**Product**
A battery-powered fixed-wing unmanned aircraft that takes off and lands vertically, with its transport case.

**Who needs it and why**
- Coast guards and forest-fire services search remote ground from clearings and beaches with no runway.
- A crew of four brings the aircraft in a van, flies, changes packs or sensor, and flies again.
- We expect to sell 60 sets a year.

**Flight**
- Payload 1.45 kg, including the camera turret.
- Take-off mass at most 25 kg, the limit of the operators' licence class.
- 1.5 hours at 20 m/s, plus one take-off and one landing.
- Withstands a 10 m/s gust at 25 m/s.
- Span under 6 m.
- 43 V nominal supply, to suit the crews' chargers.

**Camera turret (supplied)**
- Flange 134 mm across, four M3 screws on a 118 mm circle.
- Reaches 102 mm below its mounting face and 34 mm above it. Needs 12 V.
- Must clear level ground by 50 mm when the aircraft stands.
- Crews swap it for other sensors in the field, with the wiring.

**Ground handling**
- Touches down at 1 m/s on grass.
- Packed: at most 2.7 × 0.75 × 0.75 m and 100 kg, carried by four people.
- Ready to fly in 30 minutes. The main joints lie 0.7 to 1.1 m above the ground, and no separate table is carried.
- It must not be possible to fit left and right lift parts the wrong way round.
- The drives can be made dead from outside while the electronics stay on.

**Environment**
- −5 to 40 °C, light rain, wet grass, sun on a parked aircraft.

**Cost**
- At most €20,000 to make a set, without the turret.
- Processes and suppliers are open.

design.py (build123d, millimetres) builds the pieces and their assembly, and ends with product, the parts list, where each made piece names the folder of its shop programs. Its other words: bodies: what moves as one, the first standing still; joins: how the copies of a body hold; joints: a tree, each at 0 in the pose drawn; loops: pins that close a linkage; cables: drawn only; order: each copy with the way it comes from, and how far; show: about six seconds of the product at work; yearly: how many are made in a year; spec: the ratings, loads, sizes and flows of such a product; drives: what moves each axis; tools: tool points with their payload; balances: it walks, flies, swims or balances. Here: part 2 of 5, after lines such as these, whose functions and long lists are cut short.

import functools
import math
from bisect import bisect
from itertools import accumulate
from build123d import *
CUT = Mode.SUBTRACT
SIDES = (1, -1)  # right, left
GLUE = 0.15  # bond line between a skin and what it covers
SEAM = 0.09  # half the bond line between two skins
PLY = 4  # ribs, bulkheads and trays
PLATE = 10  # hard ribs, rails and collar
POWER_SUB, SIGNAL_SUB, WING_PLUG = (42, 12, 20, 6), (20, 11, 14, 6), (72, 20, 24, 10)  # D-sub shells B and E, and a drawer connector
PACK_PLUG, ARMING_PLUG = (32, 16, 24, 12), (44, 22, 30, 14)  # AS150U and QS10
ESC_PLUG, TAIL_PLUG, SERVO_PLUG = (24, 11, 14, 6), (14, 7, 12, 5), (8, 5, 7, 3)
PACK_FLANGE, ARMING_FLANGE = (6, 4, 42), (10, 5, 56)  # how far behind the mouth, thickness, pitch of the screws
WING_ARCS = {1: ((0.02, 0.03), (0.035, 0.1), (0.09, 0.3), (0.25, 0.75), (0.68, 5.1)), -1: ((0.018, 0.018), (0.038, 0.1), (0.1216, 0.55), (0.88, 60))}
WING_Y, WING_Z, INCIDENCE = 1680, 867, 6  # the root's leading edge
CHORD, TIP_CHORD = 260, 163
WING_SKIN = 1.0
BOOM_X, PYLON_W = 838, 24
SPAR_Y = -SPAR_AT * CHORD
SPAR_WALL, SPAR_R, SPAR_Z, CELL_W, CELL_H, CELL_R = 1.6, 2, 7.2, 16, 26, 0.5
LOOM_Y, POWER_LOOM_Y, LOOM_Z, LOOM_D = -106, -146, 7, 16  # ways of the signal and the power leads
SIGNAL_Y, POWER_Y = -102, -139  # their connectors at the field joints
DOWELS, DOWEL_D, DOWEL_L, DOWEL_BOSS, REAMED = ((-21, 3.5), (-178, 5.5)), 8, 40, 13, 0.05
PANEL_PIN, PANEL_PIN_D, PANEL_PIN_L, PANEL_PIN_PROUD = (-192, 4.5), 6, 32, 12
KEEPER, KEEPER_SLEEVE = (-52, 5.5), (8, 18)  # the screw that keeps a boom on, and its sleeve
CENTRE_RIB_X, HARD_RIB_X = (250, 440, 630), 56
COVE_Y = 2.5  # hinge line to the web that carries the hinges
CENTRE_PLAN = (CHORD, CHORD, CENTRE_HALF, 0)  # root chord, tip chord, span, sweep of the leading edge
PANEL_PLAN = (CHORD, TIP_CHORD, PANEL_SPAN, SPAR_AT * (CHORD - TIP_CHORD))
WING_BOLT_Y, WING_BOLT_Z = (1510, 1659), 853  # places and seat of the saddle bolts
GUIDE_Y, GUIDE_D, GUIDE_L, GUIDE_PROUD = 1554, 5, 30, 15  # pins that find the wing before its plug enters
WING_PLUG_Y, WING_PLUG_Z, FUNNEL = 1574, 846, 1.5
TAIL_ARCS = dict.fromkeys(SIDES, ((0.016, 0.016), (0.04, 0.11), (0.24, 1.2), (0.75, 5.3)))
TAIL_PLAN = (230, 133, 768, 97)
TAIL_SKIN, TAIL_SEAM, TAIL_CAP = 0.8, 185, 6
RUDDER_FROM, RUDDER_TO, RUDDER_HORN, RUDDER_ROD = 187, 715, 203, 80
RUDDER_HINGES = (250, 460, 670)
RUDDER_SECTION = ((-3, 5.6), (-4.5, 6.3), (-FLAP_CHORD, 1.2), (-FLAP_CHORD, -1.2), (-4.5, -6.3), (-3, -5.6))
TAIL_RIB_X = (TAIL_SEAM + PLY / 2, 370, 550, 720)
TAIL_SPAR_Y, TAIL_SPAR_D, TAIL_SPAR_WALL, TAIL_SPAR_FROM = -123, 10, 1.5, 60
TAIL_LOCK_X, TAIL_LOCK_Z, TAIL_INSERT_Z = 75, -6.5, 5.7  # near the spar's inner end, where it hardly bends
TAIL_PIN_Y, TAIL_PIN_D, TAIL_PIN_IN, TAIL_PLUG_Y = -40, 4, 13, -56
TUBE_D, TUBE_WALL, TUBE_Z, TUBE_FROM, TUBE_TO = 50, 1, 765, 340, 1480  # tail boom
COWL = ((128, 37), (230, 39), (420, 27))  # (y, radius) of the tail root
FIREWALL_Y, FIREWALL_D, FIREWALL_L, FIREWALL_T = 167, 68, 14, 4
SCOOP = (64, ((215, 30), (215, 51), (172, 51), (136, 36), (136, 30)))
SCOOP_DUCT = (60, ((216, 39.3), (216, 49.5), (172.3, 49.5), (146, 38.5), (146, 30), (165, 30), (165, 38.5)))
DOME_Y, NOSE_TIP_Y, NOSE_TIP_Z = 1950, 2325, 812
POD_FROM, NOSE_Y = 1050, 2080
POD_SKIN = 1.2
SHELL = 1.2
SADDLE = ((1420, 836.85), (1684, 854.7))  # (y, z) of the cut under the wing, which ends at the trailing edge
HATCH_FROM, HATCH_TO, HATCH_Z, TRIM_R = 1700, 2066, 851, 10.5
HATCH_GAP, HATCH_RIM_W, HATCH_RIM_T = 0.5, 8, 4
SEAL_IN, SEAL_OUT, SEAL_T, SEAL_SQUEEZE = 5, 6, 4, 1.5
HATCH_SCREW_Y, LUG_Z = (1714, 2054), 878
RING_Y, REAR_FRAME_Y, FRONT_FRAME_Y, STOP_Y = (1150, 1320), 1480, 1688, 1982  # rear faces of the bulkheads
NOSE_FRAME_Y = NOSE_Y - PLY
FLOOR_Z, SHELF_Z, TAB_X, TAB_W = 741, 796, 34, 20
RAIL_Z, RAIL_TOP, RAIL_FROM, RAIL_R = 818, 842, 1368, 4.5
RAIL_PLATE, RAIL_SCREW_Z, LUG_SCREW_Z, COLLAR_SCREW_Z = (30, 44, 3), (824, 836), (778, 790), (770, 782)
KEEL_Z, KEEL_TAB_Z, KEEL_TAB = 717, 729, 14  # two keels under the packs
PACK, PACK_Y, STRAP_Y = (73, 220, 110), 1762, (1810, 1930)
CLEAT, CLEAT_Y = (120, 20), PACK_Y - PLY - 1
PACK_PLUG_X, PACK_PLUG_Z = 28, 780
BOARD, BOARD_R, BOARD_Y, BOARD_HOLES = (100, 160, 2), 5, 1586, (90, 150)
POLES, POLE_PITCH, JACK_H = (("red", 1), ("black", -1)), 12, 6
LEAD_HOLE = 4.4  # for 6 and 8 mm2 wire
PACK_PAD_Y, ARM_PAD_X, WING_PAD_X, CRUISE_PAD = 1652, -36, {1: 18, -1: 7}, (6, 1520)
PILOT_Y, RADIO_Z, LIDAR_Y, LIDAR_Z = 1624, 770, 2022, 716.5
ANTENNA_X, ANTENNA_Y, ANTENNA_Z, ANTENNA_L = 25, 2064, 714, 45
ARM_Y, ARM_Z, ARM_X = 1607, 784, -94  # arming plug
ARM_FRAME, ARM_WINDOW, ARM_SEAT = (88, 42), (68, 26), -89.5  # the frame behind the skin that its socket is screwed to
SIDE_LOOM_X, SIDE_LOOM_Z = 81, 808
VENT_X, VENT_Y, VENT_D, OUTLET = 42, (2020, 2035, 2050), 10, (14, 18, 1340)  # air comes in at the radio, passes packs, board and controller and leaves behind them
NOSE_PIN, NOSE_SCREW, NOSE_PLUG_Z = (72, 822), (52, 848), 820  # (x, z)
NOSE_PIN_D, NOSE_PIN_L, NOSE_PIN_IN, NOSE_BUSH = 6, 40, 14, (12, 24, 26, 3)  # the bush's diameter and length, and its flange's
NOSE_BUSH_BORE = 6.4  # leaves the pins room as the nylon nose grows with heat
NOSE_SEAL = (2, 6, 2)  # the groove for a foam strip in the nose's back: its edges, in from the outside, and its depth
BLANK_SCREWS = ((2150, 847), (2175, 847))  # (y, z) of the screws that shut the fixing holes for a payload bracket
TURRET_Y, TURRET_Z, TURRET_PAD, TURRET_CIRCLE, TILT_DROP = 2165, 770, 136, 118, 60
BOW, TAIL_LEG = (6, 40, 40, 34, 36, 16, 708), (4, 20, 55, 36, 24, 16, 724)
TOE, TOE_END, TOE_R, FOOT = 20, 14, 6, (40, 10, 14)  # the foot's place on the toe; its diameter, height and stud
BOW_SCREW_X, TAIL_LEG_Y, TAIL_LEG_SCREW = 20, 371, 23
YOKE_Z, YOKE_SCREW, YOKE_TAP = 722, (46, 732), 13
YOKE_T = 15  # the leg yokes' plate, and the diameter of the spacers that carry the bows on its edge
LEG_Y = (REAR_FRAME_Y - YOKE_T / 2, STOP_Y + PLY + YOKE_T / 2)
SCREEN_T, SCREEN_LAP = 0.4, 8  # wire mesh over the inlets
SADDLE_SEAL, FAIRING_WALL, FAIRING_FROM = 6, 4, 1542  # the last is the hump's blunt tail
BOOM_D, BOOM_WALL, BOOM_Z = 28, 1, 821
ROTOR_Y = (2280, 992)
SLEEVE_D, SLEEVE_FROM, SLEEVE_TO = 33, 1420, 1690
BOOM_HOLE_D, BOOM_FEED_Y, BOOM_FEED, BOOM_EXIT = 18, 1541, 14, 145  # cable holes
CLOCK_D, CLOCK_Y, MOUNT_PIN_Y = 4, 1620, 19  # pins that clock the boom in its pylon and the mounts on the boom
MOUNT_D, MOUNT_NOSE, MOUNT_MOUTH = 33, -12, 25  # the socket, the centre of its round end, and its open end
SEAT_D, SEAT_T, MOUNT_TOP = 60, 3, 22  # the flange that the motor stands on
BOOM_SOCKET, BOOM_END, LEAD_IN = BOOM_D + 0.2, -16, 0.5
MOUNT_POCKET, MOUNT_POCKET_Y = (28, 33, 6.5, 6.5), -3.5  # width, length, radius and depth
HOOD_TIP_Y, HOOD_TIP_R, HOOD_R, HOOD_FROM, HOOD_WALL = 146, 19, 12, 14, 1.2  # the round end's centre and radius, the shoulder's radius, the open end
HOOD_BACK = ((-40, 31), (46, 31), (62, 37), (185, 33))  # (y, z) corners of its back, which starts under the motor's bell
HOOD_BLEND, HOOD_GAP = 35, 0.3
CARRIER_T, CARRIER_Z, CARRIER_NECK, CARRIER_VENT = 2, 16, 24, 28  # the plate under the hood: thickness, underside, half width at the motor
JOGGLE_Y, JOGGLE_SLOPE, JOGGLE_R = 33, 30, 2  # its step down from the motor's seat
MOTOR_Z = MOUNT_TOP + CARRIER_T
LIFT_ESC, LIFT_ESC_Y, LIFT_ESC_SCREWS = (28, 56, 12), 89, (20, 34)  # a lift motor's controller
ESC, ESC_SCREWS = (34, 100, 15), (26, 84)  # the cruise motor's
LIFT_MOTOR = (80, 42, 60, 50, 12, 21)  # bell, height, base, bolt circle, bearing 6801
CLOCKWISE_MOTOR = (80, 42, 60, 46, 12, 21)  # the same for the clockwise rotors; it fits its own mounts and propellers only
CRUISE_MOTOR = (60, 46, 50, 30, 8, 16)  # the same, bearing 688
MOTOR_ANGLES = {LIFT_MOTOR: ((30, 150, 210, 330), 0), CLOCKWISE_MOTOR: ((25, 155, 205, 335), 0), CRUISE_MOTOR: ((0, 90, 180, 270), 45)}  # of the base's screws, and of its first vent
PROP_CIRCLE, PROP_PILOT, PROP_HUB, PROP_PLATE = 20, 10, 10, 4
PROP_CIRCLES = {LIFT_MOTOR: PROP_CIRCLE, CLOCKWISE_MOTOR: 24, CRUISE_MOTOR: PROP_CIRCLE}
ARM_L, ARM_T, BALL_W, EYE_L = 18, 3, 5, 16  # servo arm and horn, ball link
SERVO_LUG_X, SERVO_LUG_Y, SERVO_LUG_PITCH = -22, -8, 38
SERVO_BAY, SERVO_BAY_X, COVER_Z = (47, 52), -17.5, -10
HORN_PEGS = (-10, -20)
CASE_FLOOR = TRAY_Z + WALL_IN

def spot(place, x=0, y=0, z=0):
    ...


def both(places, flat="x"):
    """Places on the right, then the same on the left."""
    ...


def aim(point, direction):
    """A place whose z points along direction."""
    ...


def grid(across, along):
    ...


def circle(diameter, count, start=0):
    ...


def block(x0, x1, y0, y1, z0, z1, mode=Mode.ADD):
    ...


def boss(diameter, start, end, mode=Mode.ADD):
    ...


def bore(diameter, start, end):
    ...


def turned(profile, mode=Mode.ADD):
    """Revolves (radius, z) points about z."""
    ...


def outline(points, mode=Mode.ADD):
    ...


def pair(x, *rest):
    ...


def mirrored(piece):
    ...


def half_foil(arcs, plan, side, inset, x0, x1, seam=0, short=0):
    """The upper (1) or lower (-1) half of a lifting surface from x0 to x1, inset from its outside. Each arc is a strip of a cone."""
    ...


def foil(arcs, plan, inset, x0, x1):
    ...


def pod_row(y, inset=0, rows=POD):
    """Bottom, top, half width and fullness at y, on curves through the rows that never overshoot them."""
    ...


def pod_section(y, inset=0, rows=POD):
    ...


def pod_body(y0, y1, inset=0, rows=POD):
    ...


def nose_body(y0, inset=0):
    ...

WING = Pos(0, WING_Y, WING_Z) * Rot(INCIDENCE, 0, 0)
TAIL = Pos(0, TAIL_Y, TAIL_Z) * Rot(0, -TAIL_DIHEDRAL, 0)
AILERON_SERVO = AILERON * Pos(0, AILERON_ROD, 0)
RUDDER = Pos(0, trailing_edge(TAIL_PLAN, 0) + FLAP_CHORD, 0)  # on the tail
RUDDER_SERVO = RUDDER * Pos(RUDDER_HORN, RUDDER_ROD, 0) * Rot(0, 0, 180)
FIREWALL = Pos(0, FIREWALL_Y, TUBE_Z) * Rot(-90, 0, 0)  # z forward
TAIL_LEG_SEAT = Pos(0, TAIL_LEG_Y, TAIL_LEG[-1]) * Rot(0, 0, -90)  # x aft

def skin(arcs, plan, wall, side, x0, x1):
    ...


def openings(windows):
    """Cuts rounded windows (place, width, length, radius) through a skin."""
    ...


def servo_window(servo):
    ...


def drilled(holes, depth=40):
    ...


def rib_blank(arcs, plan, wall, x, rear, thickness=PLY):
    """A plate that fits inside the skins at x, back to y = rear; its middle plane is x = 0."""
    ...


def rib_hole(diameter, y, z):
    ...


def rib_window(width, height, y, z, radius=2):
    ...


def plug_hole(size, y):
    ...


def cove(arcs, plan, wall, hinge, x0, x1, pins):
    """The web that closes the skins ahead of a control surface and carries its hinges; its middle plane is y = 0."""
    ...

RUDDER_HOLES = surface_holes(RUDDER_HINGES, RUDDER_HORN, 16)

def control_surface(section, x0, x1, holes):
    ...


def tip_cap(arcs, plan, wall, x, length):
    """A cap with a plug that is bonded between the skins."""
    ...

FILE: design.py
# ================================================================ booms
def make_pylon():
    """A slice of wing with the boom's sleeve under it, caught between centre wing and outer panel. Dowels, pins and boom are bonded into it in a jig."""
    back, half = WING.inverse(), PYLON_W / 2
    on_boom = lambda y, z=0: spot(back, 0, y, BOOM_Z + z)
    with BuildPart() as part:
        add(foil(WING_ARCS, CENTRE_PLAN, -0.3, -half, half))
        with BuildSketch(Plane.YZ):
            outline([(-8, -3), (25 - CHORD, 0), on_boom(SLEEVE_FROM + 32)[1:], on_boom(SLEEVE_TO - 14)[1:]])
        extrude(amount=half - 2, both=True)
        with BuildPart(mode=Mode.PRIVATE) as sleeve:
            turned([(0, 0), (BOOM_D / 2 + 1.2, 0), (SLEEVE_D / 2, 28), (SLEEVE_D / 2, SLEEVE_TO - SLEEVE_FROM - 12), (BOOM_D / 2 + 1.2, SLEEVE_TO - SLEEVE_FROM), (0, SLEEVE_TO - SLEEVE_FROM)])
        add(sleeve.part.moved(back * Pos(0, SLEEVE_FROM, BOOM_Z) * Rot(-90, 0, 0)))
        bore(BOOM_D + 0.25, on_boom(SLEEVE_FROM - 20), on_boom(SLEEVE_TO + 20))
        bore(CLOCK_D + 0.1, on_boom(CLOCK_Y, -SLEEVE_D), on_boom(CLOCK_Y))
        rib_window(CELL_W, CELL_H, SPAR_Y, SPAR_Z, CELL_R)
        plug_hole(SIGNAL_SUB, SIGNAL_Y)
        plug_hole(POWER_SUB, POWER_Y)
        for diameter, (y, z) in (*((DOWEL_D, dowel) for dowel in DOWELS), (PANEL_PIN_D, PANEL_PIN), (KEEPER_SLEEVE[0], KEEPER)):
            rib_hole(diameter + 0.1, y, z)
        for side in SIDES:
            bore(10, (side * (KEEPER_SLEEVE[1] - half), *KEEPER), (side * half, *KEEPER))
        with BuildSketch(Plane.YZ):  # duct from the plug down into the boom
            outline([(POWER_Y + 18, LOOM_Z), (POWER_Y - 18, LOOM_Z), (-166, 0), on_boom(1512, 8)[1:], on_boom(1655, 8)[1:], (-22, -10), (POWER_Y + 22, -10)])
        extrude(amount=8, both=True, mode=CUT)
    return part.part


BOOM_ENDS = (ROTOR_Y[1] + BOOM_END, ROTOR_Y[0] - BOOM_END)
# Diameter, y and side (1: on top) of the holes for cables and clocking pins.
BOOM_HOLES = [(BOOM_HOLE_D, y, 1) for y in (ROTOR_Y[1] + BOOM_EXIT, BOOM_FEED_Y - BOOM_FEED, BOOM_FEED_Y + BOOM_FEED, ROTOR_Y[0] - BOOM_EXIT)]
BOOM_HOLES += [(CLOCK_D + REAMED, y, side) for y, side in ((ROTOR_Y[1] + MOUNT_PIN_Y, 1), (ROTOR_Y[0] - MOUNT_PIN_Y, 1), (CLOCK_Y, -1))]


def tube(diameter, wall, length):
    with BuildPart() as part:
        with BuildSketch():
            Circle(diameter / 2)
            Circle(diameter / 2 - wall, mode=CUT)
        extrude(amount=length)
    return part.part


def make_boom():
    """Stock carbon tube along z; its top looks toward -y. Its holes are ground by hand in the bonding jig, and have no program"""
    with BuildPart() as part:
        add(tube(BOOM_D, BOOM_WALL, BOOM_ENDS[1] - BOOM_ENDS[0]))
        for diameter, y, side in BOOM_HOLES:
            bore(diameter, (0, -side * BOOM_D, y - BOOM_ENDS[0]), (0, -side * 4, y - BOOM_ENDS[0]))
    return part.part


def motor_screws(motor):
    return [circle(motor[3], 1, angle)[0] for angle in MOTOR_ANGLES[motor][0]]


def diagonal(pitches, sense=1):
    """Two of a controller's four screws."""
    return [(x, y) for x, y in grid(*pitches) if sense * x * y > 0]


def make_motor_mount(motor):
    """A socket with a round nose, bonded and pinned on the boom's end, under the flange that the motor is screwed to."""
    r = MOUNT_D / 2
    with BuildPart() as part:
        with BuildSketch() as plan:
            with Locations((0, MOUNT_NOSE)):
                Circle(r)
                Rectangle(MOUNT_D, SEAT_D, align=(Align.CENTER, Align.MIN))
        extrude(amount=MOUNT_TOP - SEAT_T)
        revolve(plan.sketch.split(Plane.YZ), Axis.Y, 180)
        boss(SEAT_D, (0, 0, MOUNT_TOP - SEAT_T), (0, 0, MOUNT_TOP))
        block(-SEAT_D, SEAT_D, MOUNT_MOUTH, SEAT_D, -SEAT_D, SEAT_D, CUT)
        with Locations(aim((0, MOUNT_MOUTH, 0), (0, 1, 0))):
            CounterSinkHole(BOOM_SOCKET / 2, BOOM_SOCKET / 2 + LEAD_IN, MOUNT_MOUTH - BOOM_END, 90)
        with BuildSketch(Plane.XY.offset(MOUNT_TOP)):
            with Locations((0, MOUNT_POCKET_Y)):
                RectangleRounded(*MOUNT_POCKET[:3])
        extrude(amount=-MOUNT_POCKET[3], mode=CUT)
        bore(CLOCK_D, (0, MOUNT_PIN_Y, 0), (0, MOUNT_PIN_Y, MOUNT_TOP))
        for x, y in motor_screws(motor):
            bore(4.5, (x, y, MOUNT_TOP - SEAT_T), (x, y, MOUNT_TOP))
    return part.part


def teardrop(root, tip):
    """Two circles, under the motor and at the hood's tip, and their tangents."""
    lean = math.asin((root - tip) / HOOD_TIP_Y)
    touch = [(r * math.cos(lean), y + r * math.sin(lean)) for r, y in ((root, 0), (tip, HOOD_TIP_Y))]
    with BuildSketch() as sketch:
        with BuildLine():
            for (x, y), end in zip(touch, (-root, HOOD_TIP_Y + tip)):
                ThreePointArc((x, y), (0, end), (-x, y))
            for side in SIDES:
                Line(*((side * x, y) for x, y in touch))
        make_face()
    return sketch.sketch


def carrier_plan():
    with BuildSketch() as sketch:
        add(teardrop(CARRIER_NECK, HOOD_TIP_R - HOOD_WALL - HOOD_GAP))
        Circle(SEAT_D / 2)
        Circle(CARRIER_VENT / 2, mode=CUT)
        with Locations(*motor_screws(LIFT_MOTOR), *motor_screws(CLOCKWISE_MOTOR)):  # it serves both kinds
            Circle(2.25, mode=CUT)
        with Locations(*[(x, LIFT_ESC_Y + y) for x, y in diagonal(LIFT_ESC_SCREWS)]):
            Circle(1.7, mode=CUT)
        for diameter, y in ((CLOCK_D + 0.5, MOUNT_PIN_Y), (BOOM_HOLE_D + 0.6, BOOM_EXIT)):
            with Locations((0, y)):
                Circle(diameter / 2, mode=CUT)
    return sketch.sketch


JOGGLE = MOUNT_TOP - CARRIER_Z


def make_carrier():
    """Clamped under the motor; it steps down to carry the controller, and takes its heat into the rotor's wash."""
    run, shift = JOGGLE / math.tan(math.radians(JOGGLE_SLOPE)), CARRIER_T * math.tan(math.radians(JOGGLE_SLOPE / 2))
    end, floor = HOOD_TIP_Y + SEAT_D, CARRIER_Z + CARRIER_T
    bends = {(JOGGLE_Y, MOTOR_Z): JOGGLE_R + CARRIER_T, (JOGGLE_Y + run, floor): JOGGLE_R, (JOGGLE_Y + run - shift, CARRIER_Z): JOGGLE_R + CARRIER_T, (JOGGLE_Y - shift, MOUNT_TOP): JOGGLE_R}
    corners = list(bends)
    with BuildPart() as part:
        with BuildSketch(Plane.YZ) as side:
            outline([(-SEAT_D, MOTOR_Z), *corners[:2], (end, floor), (end, CARRIER_Z), *corners[2:], (-SEAT_D, MOUNT_TOP)])
            for corner, bend in bends.items():
                fillet(side.vertices().sort_by_distance((*corner, 0))[0], bend)
        extrude(amount=SEAT_D, both=True)
        extrude(carrier_plan(), SEAT_D, both=True, mode=Mode.INTERSECT)
    return part.part


def hood_body(inset=0):
    with BuildPart() as part:
        extrude(teardrop(SEAT_D / 2 - inset, HOOD_TIP_R - inset), SEAT_D, dir=(0, 0, 1))
        with BuildSketch(Plane.YZ) as side:
            back = [(y, z - inset) for y, z in HOOD_BACK]
            outline([(back[0][0], 0), *back, (back[-1][0], 0)])
            for corner, sense in zip(back[1:3], SIDES):
                fillet(side.vertices().sort_by_distance((*corner, 0))[0], HOOD_BLEND + sense * inset)
        extrude(amount=SEAT_D, both=True, mode=Mode.INTERSECT)
        fillet([edge for edge in part.edges() if edge.bounding_box().min.Z > MOTOR_Z and abs(edge.position_at(0).X + edge.position_at(1).X) + abs(edge.position_at(0).Y - edge.position_at(0.5).Y) > 0.01], HOOD_R - inset)
    return part.part


ESC_TOP = CARRIER_Z + CARRIER_T + LIFT_ESC[2]
HOOD_SCREWS, HOOD_SEAT = [(x, LIFT_ESC_Y + y) for x, y in diagonal(LIFT_ESC_SCREWS, -1)], ESC_TOP + 2


def make_hood():
    """Covers controller, plugs and leads. It is screwed to the controller, and slides out from under the bell toward the wing."""
    with BuildPart() as part:
        add(hood_body())
        with BuildPart(mode=CUT):
            add(hood_body(HOOD_WALL))
            for x, y in HOOD_SCREWS:
                bore(9, (x, y, ESC_TOP), (x, y, SEAT_D))
        block(-SEAT_D, SEAT_D, HOOD_FROM, HOOD_TIP_Y + SEAT_D, CARRIER_Z, SEAT_D, Mode.INTERSECT)
        bore(SEAT_D + 2 * HOOD_GAP, (0, 0, 0), (0, 0, SEAT_D))
        for x, y in HOOD_SCREWS:
            bore(3.4, (x, y, ESC_TOP), (x, y, SEAT_D))
            bore(6.4, (x, y, HOOD_SEAT), (x, y, SEAT_D))
    return part.part


def make_prop_plate():
    with BuildPart() as part:
        with BuildSketch():
            Circle(17)
            with Locations(*circle(PROP_CIRCLES[CLOCKWISE_MOTOR], 2, 90)):
                Circle(2.25, mode=CUT)
            with PolarLocations(PROP_CIRCLE / 2, 2):
                Circle(2.25, mode=CUT)
            Circle(3, mode=CUT)
        extrude(amount=PROP_PLATE)
    return part.part


# ================================================================ tail
def tail_windows(side):
    return [(RUDDER * Pos(RUDDER_TO + 1.5 - 300, -50, 0), 600, 100, 2.5)] + [servo_window(RUDDER_SERVO)] * (side < 0)


TAIL_SKIN_TO = TAIL_PLAN[2] - TAIL_CAP


def make_tail_skin(side, hand=1):
    with BuildPart() as part:
        add(skin(TAIL_ARCS, TAIL_PLAN, TAIL_SKIN, side, TAIL_SEAM + GLUE, TAIL_SKIN_TO - SEAM))
        openings(tail_windows(side))
    return part.part if hand > 0 else mirrored(part.part)


def tail_plug_window(x0, x1):
    w, h = TAIL_PLUG[0] / 2 + 0.1, TAIL_PLUG[1] / 2 + 0.1
    block(x0, x1, TAIL_PLUG_Y - w, TAIL_PLUG_Y + w, -h, h, CUT)


def make_tail_rib(number):
    x, hinge_y = TAIL_RIB_X[number], RUDDER.position.Y
    with BuildPart() as part:
        add(rib_blank(TAIL_ARCS, TAIL_PLAN, TAIL_SKIN, x, hinge_y + COVE_Y + PLY + 0.1 if x < RUDDER_TO else hinge_y - 30))
        if x < RUDDER_TO:
            rib_hole(TAIL_SPAR_D + 0.1, TAIL_SPAR_Y, 0)
        if number == 0:
            rib_hole(TAIL_PIN_D + 0.05, TAIL_PIN_Y, 0)
            tail_plug_window(-10, 10)
    return part.part


def make_rudder_web():
    return cove(TAIL_ARCS, TAIL_PLAN, TAIL_SKIN, RUDDER, TAIL_SEAM, RUDDER_TO, RUDDER_HINGES)


def make_ruddervator():
    return control_surface(RUDDER_SECTION, RUDDER_FROM, RUDDER_TO, RUDDER_HOLES)


def make_tail_tip():
    return tip_cap(TAIL_ARCS, TAIL_PLAN, TAIL_SKIN, TAIL_SKIN_TO, TAIL_CAP)


TAIL_SPAR_L = TAIL_RIB_X[-1] - PLY / 2 - TAIL_SPAR_FROM


def make_tail_spar():
    """Stock carbon tube along z, from the inner end. The lock screw's hole is drilled by hand through the stub, and has no program"""
    with BuildPart() as part:
        add(tube(TAIL_SPAR_D, TAIL_SPAR_WALL, TAIL_SPAR_L))
        bore(3.2, (-10, 0, TAIL_LOCK_X - TAIL_SPAR_FROM), (10, 0, TAIL_LOCK_X - TAIL_SPAR_FROM))
    return part.part


FIREWALL_SCREWS = [FIREWALL * Rot(0, 0, a) * Pos(0, 0, 9) * Rot(0, 90, 0) for a in (30, 150, 270)]  # z outward
COWL_SEAT = 36.5


def make_tail_boom():
    """Stock carbon tube along z, from the tail."""
    return tube(TUBE_D, TUBE_WALL, TUBE_TO - TUBE_FROM)


SPIGOTS, SPIGOT_FROM = {TAIL_SPAR_Y: TAIL_SPAR_D + 5, TAIL_PLUG_Y: 12}, 36  # diameters of a stub's two spigots
SPIGOT_PLAY, SPIGOT_SLOT = 0.25, 2
COWL_FRAME = ((223, 36.5), (225, 29), (249, 29), (251, 36.5))  # (y, radius) of the ring that takes the spars' moment
COWL_PLANE, COWL_AXIS = Plane((0, 0, TUBE_Z), (0, 1, 0), (-1, 0, 0)), Axis((0, 0, TUBE_Z), (0, 1, 0))


def cowl(grown=0):
    arc = [(y, radius + grown) for y, radius in COWL]
    with BuildPart() as part:
        with BuildSketch(COWL_PLANE):
            with BuildLine():
                ThreePointArc(*arc)
                Polyline(arc[-1], (arc[-1][0], 0), (arc[0][0], 0), arc[0])
            make_face()
        revolve(axis=COWL_AXIS)
    return part.part


def chin(arc, corners, mode=Mode.ADD):
    """A sector under the cowl."""
    with BuildSketch(COWL_PLANE) as sketch:
        outline(corners)
    revolve(sketch.sketch.rotate(COWL_AXIS, -arc / 2), COWL_AXIS, arc, mode=mode)


def make_tail_root():
    """The tail cone's end: socket for the tail boom, seat of both stubs of the V and of the tail leg, and cowl of the cruise motor."""
    flat, width, pad = TAIL_LEG[3], TAIL_LEG[4], TAIL_LEG[-1]
    (y0, _), _, (y1, _) = COWL
    seat, socket, shoulder = FIREWALL_D / 2 + 0.15, TUBE_D / 2 + 0.12, FIREWALL_Y + FIREWALL_L
    room = [(y0, 0), (y0, seat + 1), (y0 + 2, seat), (shoulder, seat), (shoulder, seat - 2), (shoulder + 4, seat - 2), (195, 36.5), *COWL_FRAME, (260, 36.5), (325, 32.5), (TUBE_FROM - 3, 22), (TUBE_FROM, 22), (TUBE_FROM, socket), (y1 - 1, socket), (y1, socket + 0.6), (y1, 0)]
    with BuildPart() as part:
        add(cowl())
        chin(*SCOOP)
        with BuildSketch(Plane.YZ):
            outline([(TAIL_LEG_Y - flat, pad), (TAIL_LEG_Y + flat, pad), (y1 - 2, pad + 18), (TAIL_LEG_Y - flat - 18, pad + 18)])
        extrude(amount=width / 2, both=True)
        with BuildSketch(COWL_PLANE):
            outline(room)
        revolve(axis=COWL_AXIS, mode=CUT)
        chin(*SCOOP_DUCT, CUT)
        for x, in pair(TAIL_LEG_SCREW):
            bore(5, spot(TAIL_LEG_SEAT, x), spot(TAIL_LEG_SEAT, x, 0, 10))
        for seat in both(TAIL * Pos(20, 0, 0) * Rot(0, 90, 0)):  # a hole for the spar's spigot, and a slot for the other
            with BuildSketch(Plane(seat)):
                with Locations((0, TAIL_SPAR_Y)):
                    Circle((SPIGOTS[TAIL_SPAR_Y] + SPIGOT_PLAY) / 2)
                with Locations((0, TAIL_PLUG_Y)):
                    SlotCenterToCenter(SPIGOT_SLOT, SPIGOTS[TAIL_PLUG_Y] + SPIGOT_PLAY, rotation=90)
            extrude(amount=TAIL_SPAR_FROM - 20, mode=CUT)
        for screw in FIREWALL_SCREWS:
            bore(3.4, spot(screw, 0, 0, 30), spot(screw, 0, 0, 45))
            bore(6.4, spot(screw, 0, 0, COWL_SEAT), spot(screw, 0, 0, 45))
    return part.part


POWDER_Y = -155  # the hole that empties a stub's rear cell
STUB_BORES = ((TAIL_SPAR_D + REAMED, TAIL_SPAR_Y, TAIL_SEAM - TAIL_SPAR_FROM + 3), (TAIL_PIN_D + REAMED, TAIL_PIN_Y, TAIL_PIN_IN + 3))  # diameter, y, depth


def make_tail_stub(hand=1):
    """The fixed root of a tail plane: bonded to the cowl, with sockets for the plane's spar, pin and plug."""
    with BuildPart() as part:
        add(foil(TAIL_ARCS, TAIL_PLAN, 0, 15, TAIL_SEAM))
        with BuildPart(mode=CUT):
            add(foil(TAIL_ARCS, TAIL_PLAN, SHELL, 20, TAIL_SEAM - 6))
            add(cowl(2 * SHELL).moved(TAIL.inverse()), mode=CUT)
            block(0, 200, -400, -205, -30, 30, CUT)
            bore(SPIGOTS[TAIL_SPAR_Y], (0, TAIL_SPAR_Y, 0), (200, TAIL_SPAR_Y, 0))
            bore(11, (TAIL_LOCK_X, TAIL_SPAR_Y, -30), (TAIL_LOCK_X, TAIL_SPAR_Y, 30))
            bore(TAIL_PIN_D + 6, (TAIL_SEAM - TAIL_PIN_IN - 6, TAIL_PIN_Y, 0), (200, TAIL_PIN_Y, 0))
        add(cowl(GLUE / 2).moved(TAIL.inverse()), mode=CUT)
        for y, diameter in SPIGOTS.items():
            boss(diameter, (SPIGOT_FROM, y, 0), (TAIL_SPAR_FROM - 5, y, 0))
        bore(8, (SPIGOT_FROM, TAIL_PLUG_Y, 0), (TAIL_SPAR_FROM, TAIL_PLUG_Y, 0))
        for diameter, y, depth in STUB_BORES:
            bore(diameter, (TAIL_SEAM - depth, y, 0), (200, y, 0))
        bore(3.4, (TAIL_LOCK_X, TAIL_SPAR_Y, -30), (TAIL_LOCK_X, TAIL_SPAR_Y, 30))
        bore(4, (TAIL_LOCK_X, TAIL_SPAR_Y, TAIL_INSERT_Z), (TAIL_LOCK_X, TAIL_SPAR_Y, 30))
        bore(6.4, (TAIL_LOCK_X, TAIL_SPAR_Y, -30), (TAIL_LOCK_X, TAIL_SPAR_Y, TAIL_LOCK_Z))
        tail_plug_window(170, 200)
        bore(8, (170, POWDER_Y, 0), (200, POWDER_Y, 0))
    return part.part if hand > 0 else mirrored(part.part)


FIREWALL_RIM, FIREWALL_BORE, FIREWALL_VENTS, FIREWALL_VENT_D = 5, 16, 36, 12


def make_firewall():
    """A cup; the motor stands on its face at z = 0."""
    r = FIREWALL_D / 2
    with BuildPart() as part:
        turned([(FIREWALL_BORE / 2, 0), (r, 0), (r, FIREWALL_L - 0.5), (r - 0.5, FIREWALL_L), (r - FIREWALL_RIM, FIREWALL_L), (r - FIREWALL_RIM, FIREWALL_T), (FIREWALL_BORE / 2, FIREWALL_T)])
        for x, y in circle(CRUISE_MOTOR[3], 4):
            bore(4.5, (x, y, -1), (x, y, FIREWALL_T))
        for x, y in circle(FIREWALL_VENTS, 4, 45):
            bore(FIREWALL_VENT_D, (x, y, -1), (x, y, FIREWALL_T))
        for screw in FIREWALL_SCREWS:
            bore(3, spot(FIREWALL.inverse() * screw, 0, 0, 25), spot(FIREWALL.inverse() * screw, 0, 0, 40))  # M3
    return part.part


# ================================================================ servo linkage
SERVO_LUGS = [(SERVO_LUG_X, SERVO_LUG_Y + side * SERVO_LUG_PITCH / 2) for side in SIDES]
SERVO_PORT = Pos(-34, SERVO_LUG_Y + 15, 0) * Rot(0, 0, 90)  # its socket, in reach through the bay


def make_servo_frame(tail, hand=1):
    """Bonded under the upper skin; the servo's lugs are screwed to it."""
    arcs, plan, wall, servo = (TAIL_ARCS, TAIL_PLAN, TAIL_SKIN, RUDDER_SERVO) if tail else (WING_ARCS, PANEL_PLAN, WING_SKIN, AILERON_SERVO)
    x = servo.position.X
    with BuildPart() as part:
        block(-42, -6, SERVO_LUG_Y - 24, SERVO_LUG_Y + 24, 1, 30)
        add(half_foil(arcs, plan, 1, wall + GLUE, x - 60, x + 60).moved(servo.inverse()), mode=Mode.INTERSECT)
        block(-50, 0, SERVO_LUG_Y - 15.2, SERVO_LUG_Y + 15.2, 0, 5.2, CUT)
        block(-35, -13, SERVO_LUG_Y - 12, SERVO_LUG_Y + 12, 0, 40, CUT)
        block(-50, -29, SERVO_LUG_Y, SERVO_LUG_Y + 30, 0, 3, CUT)  # room for the plug
        for lug_x, lug_y in SERVO_LUGS:
            bore(1.7, (lug_x, lug_y, 0), (lug_x, lug_y, 7))
    return part.part if hand > 0 else mirrored(part.part)


COVER_SEAT = -7.5

def make_servo_cover():
    with BuildPart() as part:
        with BuildSketch(Plane.XY.offset(COVER_Z)):
            with Locations((SERVO_BAY_X, 0)):
                RectangleRounded(SERVO_BAY[0] - 1, SERVO_BAY[1] - 1, 3)
            RectangleRounded(ARM_T + 1.5, 38, 2, mode=CUT)
        extrude(amount=1.2)
        for side in SIDES:
            y = side * SERVO_LUG_PITCH / 2
            boss(7, (SERVO_LUG_X, y, COVER_Z), (SERVO_LUG_X, y, -1))
            bore(2.5, (SERVO_LUG_X, y, COVER_Z), (SERVO_LUG_X, y, 0))
            bore(4.6, (SERVO_LUG_X, y, COVER_Z), (SERVO_LUG_X, y, COVER_SEAT))
    return part.part


def make_horn(section):
    """Its eye lies straight under the hinge line."""
    (y1, z1), (y0, z0) = section[3:5]
    under = lambda y: (y, z0 + (z1 - z0) * (y - y0) / (y1 - y0) - 0.1)
    with BuildPart() as part:
        with BuildSketch(Plane.YZ):
            outline([under(-6), under(-24), (-24, under(-24)[1] - 2), (-1, -ARM_L - 3), (2.6, 1.8 - ARM_L)])
            with Locations((0, -ARM_L)):
                Circle(3.5)
                Circle(1.1, mode=CUT)
        extrude(amount=ARM_T / 2, both=True)
        for y in HORN_PEGS:
            boss(2.9, (0, y, under(y)[1] - 1), (0, y, 0))
    return part.part


# ================================================================ fuselage
def pod_windows(hand):
    """Side view of what is routed out of a half: (y, z) corners and their radii, rear and front."""
    (y0, z0), (y1, z1) = SADDLE
    cuts = [([(y0, z0), (y1, z1), (y1, 940), (y0, 940)], (2.2, TRIM_R)), ([(HATCH_FROM, HATCH_Z), (HATCH_TO, HATCH_Z), (HATCH_TO, 940), (HATCH_FROM, 940)], (TRIM_R, TRIM_R))]
    w, h = ARM_WINDOW[0] / 2, ARM_WINDOW[1] / 2
    return cuts + [([(ARM_Y - w, ARM_Z - h), (ARM_Y + w, ARM_Z - h), (ARM_Y + w, ARM_Z + h), (ARM_Y - w, ARM_Z + h)], (2.2, 2.2))] * (hand < 0)


def pod_holes(hand):
    """Diameter, start and direction of the holes for the legs' spacers, air, rangefinder and antenna; the air holes drain the belly"""
    holes = (*((YOKE_T + 0.2, BOW_SCREW_X, y) for y in LEG_Y), *((VENT_D, VENT_X, y) for y in VENT_Y), OUTLET, (14, 11, LIDAR_Y), (6.5, ANTENNA_X, ANTENNA_Y))
    return [(d, (hand * x, y, 700), (0, 0, 1)) for d, x, y in holes]


def make_pod_half(hand):
    with BuildPart() as part:
        add(pod_body(POD_FROM - 10, NOSE_Y + 10))
        add(pod_room(POD_SKIN), mode=CUT)
        block(hand * SEAM, hand * 200, POD_FROM, NOSE_Y - GLUE, 600, 1000, Mode.INTERSECT)
        for corners, radii in pod_windows(hand):
            with BuildSketch(Plane.YZ) as window:
                outline(corners)
                for end, radius in zip((0, -1), radii):
                    fillet(window.vertices().group_by(Axis.X)[end], radius)
            extrude(amount=200, both=True, mode=CUT)
        drilled(pod_holes(hand))
    return part.part


@functools.cache
def pod_room(inset):
    return pod_body(POD_FROM - 12, NOSE_Y + 12, inset)


def bulkhead(y, windows=(), holes=(), top=1000):
    """A plate in the pod from y forward, with windows (x, z, width, height, radius) and holes (x, z, diameter); its rear face is y = 0."""
    fit = y + PLY * (y > DOME_Y)
    with BuildPart() as part:
        face = pod_room(POD_SKIN + GLUE) & Face.make_rect(400, 400, Plane((0, fit, NOSE_TIP_Z), z_dir=(0, 1, 0)))
        extrude(face.moved(Pos(0, -fit, 0)), PLY, dir=(0, 1, 0))
        block(-200, 200, -10, 10, top, 1100, CUT)
        with BuildSketch(Plane.XZ):
            for x, z, width, height, radius in windows:
                with Locations((x, z)):
                    RectangleRounded(width, height, radius) if radius else Rectangle(width, height)
            for x, z, diameter in holes:
                with Locations((x, z)):
                    Circle(diameter / 2)
        extrude(amount=10, both=True, mode=CUT)
    return part.part


def tab_slot(x, z):
    return x, z + PLY / 2, TAB_W + 0.2, PLY + 0.2, 0


def keel_slots():
    return pair(TAB_X, KEEL_TAB_Z, PLY + 0.2, KEEL_TAB + 0.2, 0)


def plug_window(size, x, z):
    return x, z, size[0] + 0.2, size[1] + 0.2, 0


def make_boom_ring(number):
    return bulkhead(RING_Y[number], [tab_slot(0, SHELF_Z)] * number, [(0, TUBE_Z, TUBE_D + 0.2)])


def make_rear_frame():
    """The tail boom's mouth butts on it; leads and air pass over its middle."""
    low, wide = YOKE_ARM_Z - 0.2, 2 * HARD_RIB_X + PLATE + 0.2
    notches = [(0, SHELF_Z + 30, wide, 60, 0), *pair(HARD_RIB_X, low + 30, PLATE + 0.2, 60, 0)]
    return bulkhead(REAR_FRAME_Y, notches + pair(*tab_slot(TAB_X, FLOOR_Z)), [(0, TUBE_Z, TUBE_D - 6)], 830)


PACK_SCREWS = [(x + u, PACK_PLUG_Z) for x, in pair(PACK_PLUG_X) for u, in pair(PACK_FLANGE[2] / 2)]


def make_front_frame():
    mortises = pair(HARD_RIB_X, (RAIL_Z + RAIL_TOP) / 2, PLATE + 0.2, RAIL_TOP - RAIL_Z + 0.2, 0)
    windows = [(0, 828, 60, 56, 10), tab_slot(0, FLOOR_Z), *pair(*tab_slot(TAB_X, FLOOR_Z)), *keel_slots(), *mortises, *pair(*plug_window(PACK_PLUG, PACK_PLUG_X, PACK_PLUG_Z))]
    return bulkhead(FRONT_FRAME_Y, windows, pair(SIDE_LOOM_X, SIDE_LOOM_Z, 12) + [(*p, 3.4) for p in PACK_SCREWS])


def make_pack_stop():
    return bulkhead(STOP_Y, [*pair(*tab_slot(TAB_X, FLOOR_Z)), *keel_slots(), *pair(56, 772, 36, 28, 8)], pair(*YOKE_SCREW, 4.5), 798)


RADIO, RADIO_SCREW_X = (76, 20, 50), 28


def make_nose_frame():
    holes = pair(*NOSE_PIN, NOSE_PIN_D + 0.5) + pair(*NOSE_SCREW, 4.5) + pair(RADIO_SCREW_X, RADIO_Z, 3.4)
    return bulkhead(NOSE_FRAME_Y, [plug_window(SIGNAL_SUB, 0, NOSE_PLUG_Z), (0, 845, 60, 26, 10)], holes)


def make_nose_bush():
    """Bonded behind the nose frame, so that the nose hangs on its pins with the screws out."""
    diameter, length, flange, thickness = NOSE_BUSH
    inner = NOSE_BUSH_BORE / 2
    with BuildPart() as part:
        turned([(inner, 0), (flange / 2, 0), (flange / 2, thickness), (diameter / 2, 2 * thickness), (diameter / 2, length), (inner, length)])
    return part.part


def make_arming_frame():
    """Bonded inside the left skin; the arming socket is screwed to its back."""
    (length, height), back = ARM_FRAME, ARM_X + ARMING_FLANGE[0]
    with BuildPart() as part:
        block(back, back - 20, ARM_Y - length / 2, ARM_Y + length / 2, ARM_Z - height / 2, ARM_Z + height / 2)
        add(pod_room(POD_SKIN + GLUE), mode=Mode.INTERSECT)
        for x, (width, tall) in ((ARM_SEAT, ARM_WINDOW), (back, (ARMING_PLUG[0] + 0.4, ARMING_PLUG[1] + 0.4))):
            with BuildSketch(Plane.YZ.offset(x)):
                with Locations((ARM_Y, ARM_Z)):
                    RectangleRounded(width, tall, 2.2)
            extrude(amount=-20, mode=CUT)
        for y, in pair(ARMING_FLANGE[2] / 2):
            bore(3.4, (back, ARM_Y + y, ARM_Z), (back - 20, ARM_Y + y, ARM_Z))
    return part.part


def tray(y0, y1, rear, front, rear_tabs, front_tabs, holes=(), slots=()):
    """A floor between two bulkheads, `rear` and `front` wide, with tabs at the given x."""
    with BuildPart() as part:
        with BuildSketch():
            outline([(-rear / 2, y0), (rear / 2, y0), (front / 2, y1), (-front / 2, y1)])
            with Locations(*[(x, y0 - PLY / 2) for x in rear_tabs], *[(x, y1 + PLY / 2) for x in front_tabs]):
                Rectangle(TAB_W, PLY)
            for x, y, diameter in holes:
                with Locations((x, y)):
                    Circle(diameter / 2, mode=CUT)
            for slot in slots:
                with Locations(slot):
                    Rectangle(TAB_W + 0.2, PLY + 0.2, mode=CUT)
        extrude(amount=PLY)
    return part.part


BOARD_POSTS = [(x, BOARD_Y + y) for x, y in grid(*BOARD_HOLES)]
CRUISE_ESC_Y, SHELF_SCREW_X = 1414, 24


def make_board_tray():
    return tray(REAR_FRAME_Y + PLY, FRONT_FRAME_Y, 108, 140, (TAB_X, -TAB_X), (TAB_X, -TAB_X), [(*p, 3.4) for p in BOARD_POSTS] + [(0, BOARD_Y + y, 56) for y in (-40, 40)])


def make_pack_tray():
    holes = [(0, y, 48) for y in (*STRAP_Y, sum(STRAP_Y) / 2)]
    return tray(FRONT_FRAME_Y + PLY, STOP_Y, 2 * PACK[0] + 1, 2 * PACK[0] + 1, (0,), (TAB_X, -TAB_X), holes, pair(TAB_X, CLEAT_Y + PLY / 2))


def make_pack_keel():
    """On edge under the pack tray, tenoned into front frame and pack stop; the straps pass through its notches."""
    y0, y1 = FRONT_FRAME_Y + PLY, STOP_Y
    with BuildPart() as part:
        with BuildSketch(Plane.YZ):
            outline([(y0, KEEL_Z), (y1, KEEL_Z), (y1, FLOOR_Z), (y0, FLOOR_Z)])
            with Locations((y0 - PLY / 2, KEEL_TAB_Z), (y1 + PLY / 2, KEEL_TAB_Z)):
                Rectangle(PLY, KEEL_TAB)
            with Locations(*[(y, FLOOR_Z) for y in STRAP_Y]):
                RectangleRounded(30, 6, 2, mode=CUT)
        extrude(amount=PLY / 2, both=True)
    return part.part


def make_pack_cleat():
    """Keeps the packs from sliding aft; its rear face is y = 0."""
    with BuildPart() as part:
        with BuildSketch(Plane.XZ):
            Rectangle(*CLEAT, align=(Align.CENTER, Align.MIN))
            with Locations(*pair(TAB_X, -PLY / 2)):
                Rectangle(TAB_W, PLY)
        extrude(amount=-PLY)
    return part.part


def make_shelf():
    """Slides into the front boom ring and is screwed to the rear yoke; it comes out with the cruise controller."""
    holes = [(x, CRUISE_ESC_Y + y, 3.4) for x, y in diagonal(ESC_SCREWS)] + pair(SHELF_SCREW_X, LEG_Y[0], 3.4)
    return tray(RING_Y[1] + PLY, REAR_FRAME_Y, 30, 60, (0,), (), holes)


SOCKET_SCREW_X, DECK_NOTCH = WING_PLUG[0] / 2 + 8, 52


def make_deck():
    """Carries the autopilot and the wing's socket. Its notch lets it slide off the socket's leads, and it passes between the rails."""
    with BuildPart() as part:
        with BuildSketch():
            RectangleRounded(*BOARD[:2], BOARD_R)
            with GridLocations(*BOARD_HOLES, 2, 2):
                Circle(1.7, mode=CUT)
            with Locations((0, WING_PLUG_Y - BOARD_Y)):
                with GridLocations(2 * SOCKET_SCREW_X, 1, 2, 1):
                    Circle(1.7, mode=CUT)
            with Locations((0, WING_PLUG_Y - BOARD_Y + 6)):
                RectangleRounded(DECK_NOTCH, BOARD[1], 4, align=(Align.CENTER, Align.MAX), mode=CUT)
            with Locations((40, PILOT_Y - BOARD_Y)):
                RectangleRounded(10, 20, 4, mode=CUT)
        extrude(amount=PLY)
    return part.part


YOKE_ARM_Z, COLLAR_Z, RAIL_END = 772, (764, 788), FRONT_FRAME_Y + PLY
RAIL = (
    (RAIL_FROM, COLLAR_Z[0]), (RAIL_FROM + 16, COLLAR_Z[0]), (REAR_FRAME_Y, 808), (REAR_FRAME_Y, YOKE_ARM_Z), (REAR_FRAME_Y + PLATE, YOKE_ARM_Z),
    (REAR_FRAME_Y + PLATE, RAIL_Z), (RAIL_END, RAIL_Z), (RAIL_END, RAIL_TOP), (WING_BOLT_Y[0] - 10, RAIL_TOP), (RAIL_FROM, COLLAR_Z[1] + 2),
)
RAIL_WINDOWS = (((1606, 830), 84, 12, 0), ((1532, 830), 26, 12, 0), ((1434, 801.5), 82, 14, 23))  # middle, length, height, slope
# Diameter, start, direction and depth: M5 for the wing, M4 in both ends, and plain holes for the guide pin and through the lug.
RAIL_THREADS = [(5, (0, y, RAIL_TOP), (0, 0, -1), RAIL_TOP - RAIL_Z + 3) for y in WING_BOLT_Y]
RAIL_THREADS += [(4, (0, y, z), (0, sign, 0), 14) for y, sign, heights in ((RAIL_FROM, 1, COLLAR_SCREW_Z), (RAIL_END, -1, RAIL_SCREW_Z)) for z in heights]
RAIL_HOLES = [(GUIDE_D, (0, GUIDE_Y, RAIL_TOP), (0, 0, -1), RAIL_TOP - RAIL_Z + 3)] + [(4.5, (0, REAR_FRAME_Y + PLATE, z), (0, -1, 0), PLATE + 3) for z in LUG_SCREW_Z]


def make_saddle_rail():
    """The wing is bolted down on two of these. They run from the front frame past the rear yoke, which their lugs are screwed to, to the boom's collar."""
    with BuildPart() as part:
        with BuildSketch(Plane.YZ) as sketch:
            outline(RAIL)
            fillet(sketch.vertices().filter_by(lambda v: REAR_FRAME_Y - 1 < v.X < REAR_FRAME_Y + PLATE + 1 and v.Y > SHELF_Z), RAIL_R)
            for middle, length, height, slope in RAIL_WINDOWS:
                with Locations(middle):
                    SlotOverall(length, height, rotation=slope, mode=CUT)
        extrude(amount=PLATE / 2, both=True)
        for *hole, depth in RAIL_THREADS + RAIL_HOLES:
            drilled([hole], depth)
    return part.part


def make_rail_plate():
    """Screwed to a rail's end and bonded to the front frame."""
    with BuildPart() as part:
        with BuildSketch():
            RectangleRounded(*RAIL_PLATE[:2], 5)
            with GridLocations(1, RAIL_SCREW_Z[1] - RAIL_SCREW_Z[0], 1, 2):
                Circle(2.25, mode=CUT)
        extrude(amount=RAIL_PLATE[2])
    return part.part


YOKE_HALF, BOOM_SEAT = HARD_RIB_X + PLATE / 2, TUBE_D + 0.2
YOKE_FOOT = [(BOW_SCREW_X + side * (YOKE_T + 1) / 2, YOKE_Z) for side in (-1, 1)]
BOW_THREADS = [(5, (x, 0, YOKE_Z), (0, 0, 1), YOKE_TAP + 2) for x, in pair(BOW_SCREW_X)]


def through(thickness, diameter, x, *heights):
    """Holes through a plate, on the right and on the left."""
    return [(diameter, (side * x, thickness / 2, z), (0, -1, 0), thickness + 3) for z in heights for side in SIDES]


# The plates across the pod: thickness, right half of the outline (x, z), round windows (x, z, diameter), tapped holes and plain ones
YOKES = {
    "Boom collar": (
        PLATE, ((10, 736), (22, 744), (34, COLLAR_Z[0]), (YOKE_HALF, COLLAR_Z[0]), (YOKE_HALF, COLLAR_Z[1]), (30, COLLAR_Z[1]), (12, 794)),
        [(0, TUBE_Z, BOOM_SEAT), *pair(40, 776, 14)], [], through(PLATE, 4.5, HARD_RIB_X, *COLLAR_SCREW_Z),
    ),
    "Rear leg yoke": (
        YOKE_T, ((10, 732), *YOKE_FOOT, (32, 762), (42, YOKE_ARM_Z), (YOKE_HALF, YOKE_ARM_Z), (YOKE_HALF, SHELF_Z)),
        [(0, TUBE_Z, BOOM_SEAT), *pair(38, 783, 14)],
        BOW_THREADS + through(YOKE_T, 4, HARD_RIB_X, *LUG_SCREW_Z) + [(3, (x, 0, SHELF_Z), (0, 0, -1), 10) for x, in pair(SHELF_SCREW_X)], [],
    ),
    "Front leg yoke": (
        YOKE_T, ((8, 728), *YOKE_FOOT, (52, 727), (52, FLOOR_Z - 1)),
        [], [(*hole, FLOOR_Z + 2 - YOKE_Z) for *hole, _ in BOW_THREADS] + through(YOKE_T, 4, *YOKE_SCREW), [],
    ),
}


def make_yoke(name):
    """Its middle plane is y = 0."""
    thickness, half, windows, threads, holes = YOKES[name]
    with BuildPart() as part:
        with BuildSketch(Plane.XZ) as sketch:
            outline([*half, *((-x, z) for x, z in reversed(half))])
            fillet(sketch.vertices().filter_by(lambda v: abs(v.X) < 45 and v.Y > YOKE_Z + 1), RAIL_R)
            for x, z, diameter in windows:
                with Locations((x, z)):
                    Circle(diameter / 2, mode=CUT)
        extrude(amount=thickness / 2, both=True)
        for *hole, depth in threads + holes:
            drilled([hole], depth)
    return part.part


def leg_stations(leg):
    """Where a spring leg's top face turns down and turns level, where its toe begins, and how far it drops."""
    thickness, radius, slope, flat, _, _, top = leg
    drop, half = top - thickness - CASE_FLOOR - FOOT[1], math.tan(math.radians(slope / 2))
    knee = flat + (radius + thickness) * half
    ankle = knee + drop / math.tan(math.radians(slope))
    return knee, ankle, ankle + radius * half, drop


def leg_holes(leg, screw_x, screw_d):
    """Diameter, x and height of the top face at the two screws and at each foot."""
    _, _, toe, drop = leg_stations(leg)
    return [(screw_d, x, 0) for x, in pair(screw_x)] + [(5.5, x, -drop) for x, in pair(toe + TOE)][: 1 + (leg == BOW)]


BOW_HOLES, TAIL_LEG_HOLES = leg_holes(BOW, BOW_SCREW_X, 5.5), leg_holes(TAIL_LEG, TAIL_LEG_SCREW, 4.5)


def make_leg(leg, holes):
    """A tapered leaf spring along x: a bow with two feet, or the tail leg with one. The bows take a touchdown at 1.2 m/s in a stroke of 30."""
    thickness, radius, slope, flat, width, toe_width, _ = leg
    knee, ankle, toe, drop = leg_stations(leg)
    start, end, shift = 0 if leg == BOW else -flat, toe + TOE + TOE_END, thickness * math.tan(math.radians(slope / 2))
    bends = {(knee, 0): radius + thickness, (ankle, -drop): radius, (ankle - shift, -drop - thickness): radius + thickness, (knee - shift, -thickness): radius}
    corners, plan = list(bends), [(start, width / 2), (flat, width / 2), (toe, toe_width / 2), (end, toe_width / 2)]
    with BuildPart() as part:
        with BuildSketch(Plane.XZ) as side:
            outline([(start, 0), *corners[:2], (end, -drop), (end, -drop - thickness), *corners[2:], (start, -thickness)])
            for corner, bend in bends.items():
                fillet(side.vertices().sort_by_distance((*corner, 0))[0], bend)
        extrude(amount=width / 2, both=True)
        with BuildSketch() as above:
            outline(plan + [(x, -y) for x, y in reversed(plan)])
            fillet(above.vertices().group_by(Axis.X)[-1], TOE_R)
        extrude(amount=200, both=True, mode=Mode.INTERSECT)
        if leg == BOW:
            mirror(about=Plane.YZ)
        for diameter, x, z in holes:
            bore(diameter, (x, 0, z + 1), (x, 0, z - thickness - 1))
    return part.part


def hatch_window(grown):
    """The hatch's opening, right across the pod and larger all round by `grown`."""
    y0, y1, z0 = HATCH_FROM - grown, HATCH_TO + grown, HATCH_Z - grown
    with BuildPart() as part:
        with BuildSketch(Plane.YZ) as window:
            outline([(y0, z0), (y1, z0), (y1, 940), (y0, 940)])
            fillet(window.vertices(), TRIM_R + grown)
        extrude(amount=200, both=True)
    return part.part


def make_hatch_seal():
    """Bonded inside the opening's edge; the hatch's rim squeezes its ledge."""
    ends = HATCH_FROM - 10, HATCH_TO + 10
    with BuildPart() as part:
        add(pod_body(*ends, POD_SKIN + GLUE))
        add(hatch_window(SEAL_OUT), mode=Mode.INTERSECT)
        with BuildPart(mode=CUT):
            add(hatch_window(0))
            add(pod_body(ends[0] - 1, ends[1] + 1, HATCH_RIM_T - SEAL_SQUEEZE), mode=CUT)
        add(pod_body(ends[0] - 2, ends[1] + 2, HATCH_RIM_T - SEAL_SQUEEZE + SEAL_T), mode=CUT)
        add(hatch_window(-SEAL_IN), mode=CUT)
    return part.part


def make_saddle_seal():
    """On the front frame; the fairing's front wall squeezes it, and keeps rain off the power board."""
    with BuildPart() as part:
        add(pod_body(FRONT_FRAME_Y - 40, FRONT_FRAME_Y + 40, POD_SKIN + GLUE))
        add(pod_body(FRONT_FRAME_Y - 42, FRONT_FRAME_Y + 42, POD_SKIN + SADDLE_SEAL), mode=CUT)
        block(-200, 200, FRONT_FRAME_Y - SADDLE_SEAL, FRONT_FRAME_Y, WING_Z - 2, 1000, Mode.INTERSECT)
    return part.part


def make_air_screen(hand=1):
    """Keeps grass and spray out of the belly's inlets."""
    y0, y1 = VENT_Y[0] - SCREEN_LAP, VENT_Y[-1] + SCREEN_LAP
    with BuildPart() as part:
        add(pod_room(POD_SKIN + GLUE))
        block(hand * (VENT_X - SCREEN_LAP), hand * (VENT_X + SCREEN_LAP), y0, y1, 700, FLOOR_Z, Mode.INTERSECT)
        add(pod_room(POD_SKIN + GLUE + SCREEN_T), mode=CUT)
    return part.part


def make_hatch():
    with BuildPart() as part:
        add(pod_body(HATCH_FROM - 10, HATCH_TO + 10))
        with BuildPart(mode=CUT):
            add(pod_body(HATCH_FROM - 12, HATCH_TO + 12, SHELL))
            add(hatch_window(-HATCH_RIM_W), mode=Mode.INTERSECT)
            add(pod_body(HATCH_FROM - 14, HATCH_TO + 14, HATCH_RIM_T))
            for y in HATCH_SCREW_Y:
                bore(13, (0, y, LUG_Z), (0, y, 920))
            for y in STRAP_Y:  # stiffening hoops
                block(-100, 100, y - 1, y + 1, 884, 920, CUT)
        add(hatch_window(-HATCH_GAP), mode=Mode.INTERSECT)
        for y in HATCH_SCREW_Y:
            bore(5, (0, y, 860), (0, y, 920))
            bore(9, (0, y, LUG_Z + 4), (0, y, 920))
    return part.part


LUG_REACH = HATCH_SCREW_Y[0] - FRONT_FRAME_Y - PLY


def make_hatch_lug():
    """Bonded to a bulkhead at y = -LUG_REACH; the hatch's screw stands at the origin."""
    with BuildPart() as part:
        with BuildSketch(Plane.YZ):
            outline([(-LUG_REACH, 0), (-LUG_REACH, -18), (-8, -10), (8, -10), (8, 0)])
        extrude(amount=12, both=True)
        bore(5, (0, 0, -8), (0, 0, 0))
    return part.part


def blank_seat(y, z):
    """The seat of a screw that is sunk to half its head in the nose's right side."""
    z0, z1, half, full = pod_row(y)
    return round(half * (1 - abs((2 * z - z0 - z1) / (z1 - z0)) ** full) ** (1 / full) - 2), y, z


BLANK_SEATS = both(aim(blank_seat(y, z), (1, 0, 0)) for y, z in BLANK_SCREWS)


def make_nose_seal(play=GLUE):
    """Foam in the nose's back, which the nose frame squeezes; without play it is the groove."""
    outer, inner, depth = NOSE_SEAL
    with BuildPart() as part:
        extrude(Face(pod_section(NOSE_Y, outer + play)), depth, dir=(0, 1, 0))
        extrude(Face(pod_section(NOSE_Y, inner - play)), depth, dir=(0, 1, 0), mode=CUT)
    return part.part


def make_nose():
    """The exchangeable payload nose, with a well for the turret."""
    floor = TURRET_Z + 3.5
    with BuildPart() as part:
        add(nose_body(NOSE_Y))
        with BuildPart(mode=CUT):
            add(nose_body(NOSE_Y + 3, SHELL))
            bore(TURRET_PAD + 2 * SHELL, (0, TURRET_Y, 690), (0, TURRET_Y, floor))
            for seat in BLANK_SEATS:
                bore(9, spot(seat, 0, 0, -12), spot(seat, 0, 0, 8))
        bore(TURRET_PAD, (0, TURRET_Y, 690), (0, TURRET_Y, TURRET_Z))
        bore(98, (0, TURRET_Y, 700), (0, TURRET_Y, floor + 1))
        add(make_nose_seal(0), mode=CUT)
        for x, y in circle(TURRET_CIRCLE, 4, 45):
            boss(11, (x, TURRET_Y + y, TURRET_Z), (x, TURRET_Y + y, TURRET_Z + 7))
            bore(4, (x, TURRET_Y + y, 700), (x, TURRET_Y + y, TURRET_Z + 8))
        for x, z, diameter in pair(*NOSE_PIN, NOSE_PIN_D + 0.1) + pair(*NOSE_SCREW, 5):
            boss(12, (x, NOSE_Y + 1, z), (x, NOSE_Y + NOSE_PIN_IN, z))
            bore(diameter, (x, NOSE_Y - 1, z), (x, NOSE_Y + NOSE_PIN_IN + 1, z))
        for seat in BLANK_SEATS:
            bore(2.3, spot(seat, 0, 0, -13), spot(seat))
            bore(6, spot(seat), spot(seat, 0, 0, 8))
        with BuildSketch(Plane.XZ.offset(-NOSE_Y)):
            with Locations((0, RADIO_Z), (0, 855)):
                RectangleRounded(72, 44, 12)
            with Locations((0, NOSE_PLUG_Z)):
                Rectangle(SIGNAL_SUB[0] + 0.2, SIGNAL_SUB[1] + 0.2)
        extrude(amount=5, both=True, mode=CUT)
    return part.part


def make_power_board():
    leads = [(ARM_PAD_X, ARM_Y + pole * POLE_PITCH / 2) for pole in (1, -1)] + [(pole * CRUISE_PAD[0], CRUISE_PAD[1]) for pole in (1, -1)]
    for side in (1, -1):
        leads += [(side * (PACK_PLUG_X + pole * POLE_PITCH / 2), PACK_PAD_Y) for pole in (1, -1)] + [(side * x, WING_PLUG_Y) for x in WING_PAD_X.values()]
    with BuildPart() as part:
        with BuildSketch():
            RectangleRounded(*BOARD[:2], BOARD_R)
            with GridLocations(*BOARD_HOLES, 2, 2):
                Circle(1.6, mode=CUT)
            with Locations([(x, y - BOARD_Y) for x, y in leads]):
                Circle(LEAD_HOLE / 2, mode=CUT)
        extrude(amount=BOARD[2])
    return part.part
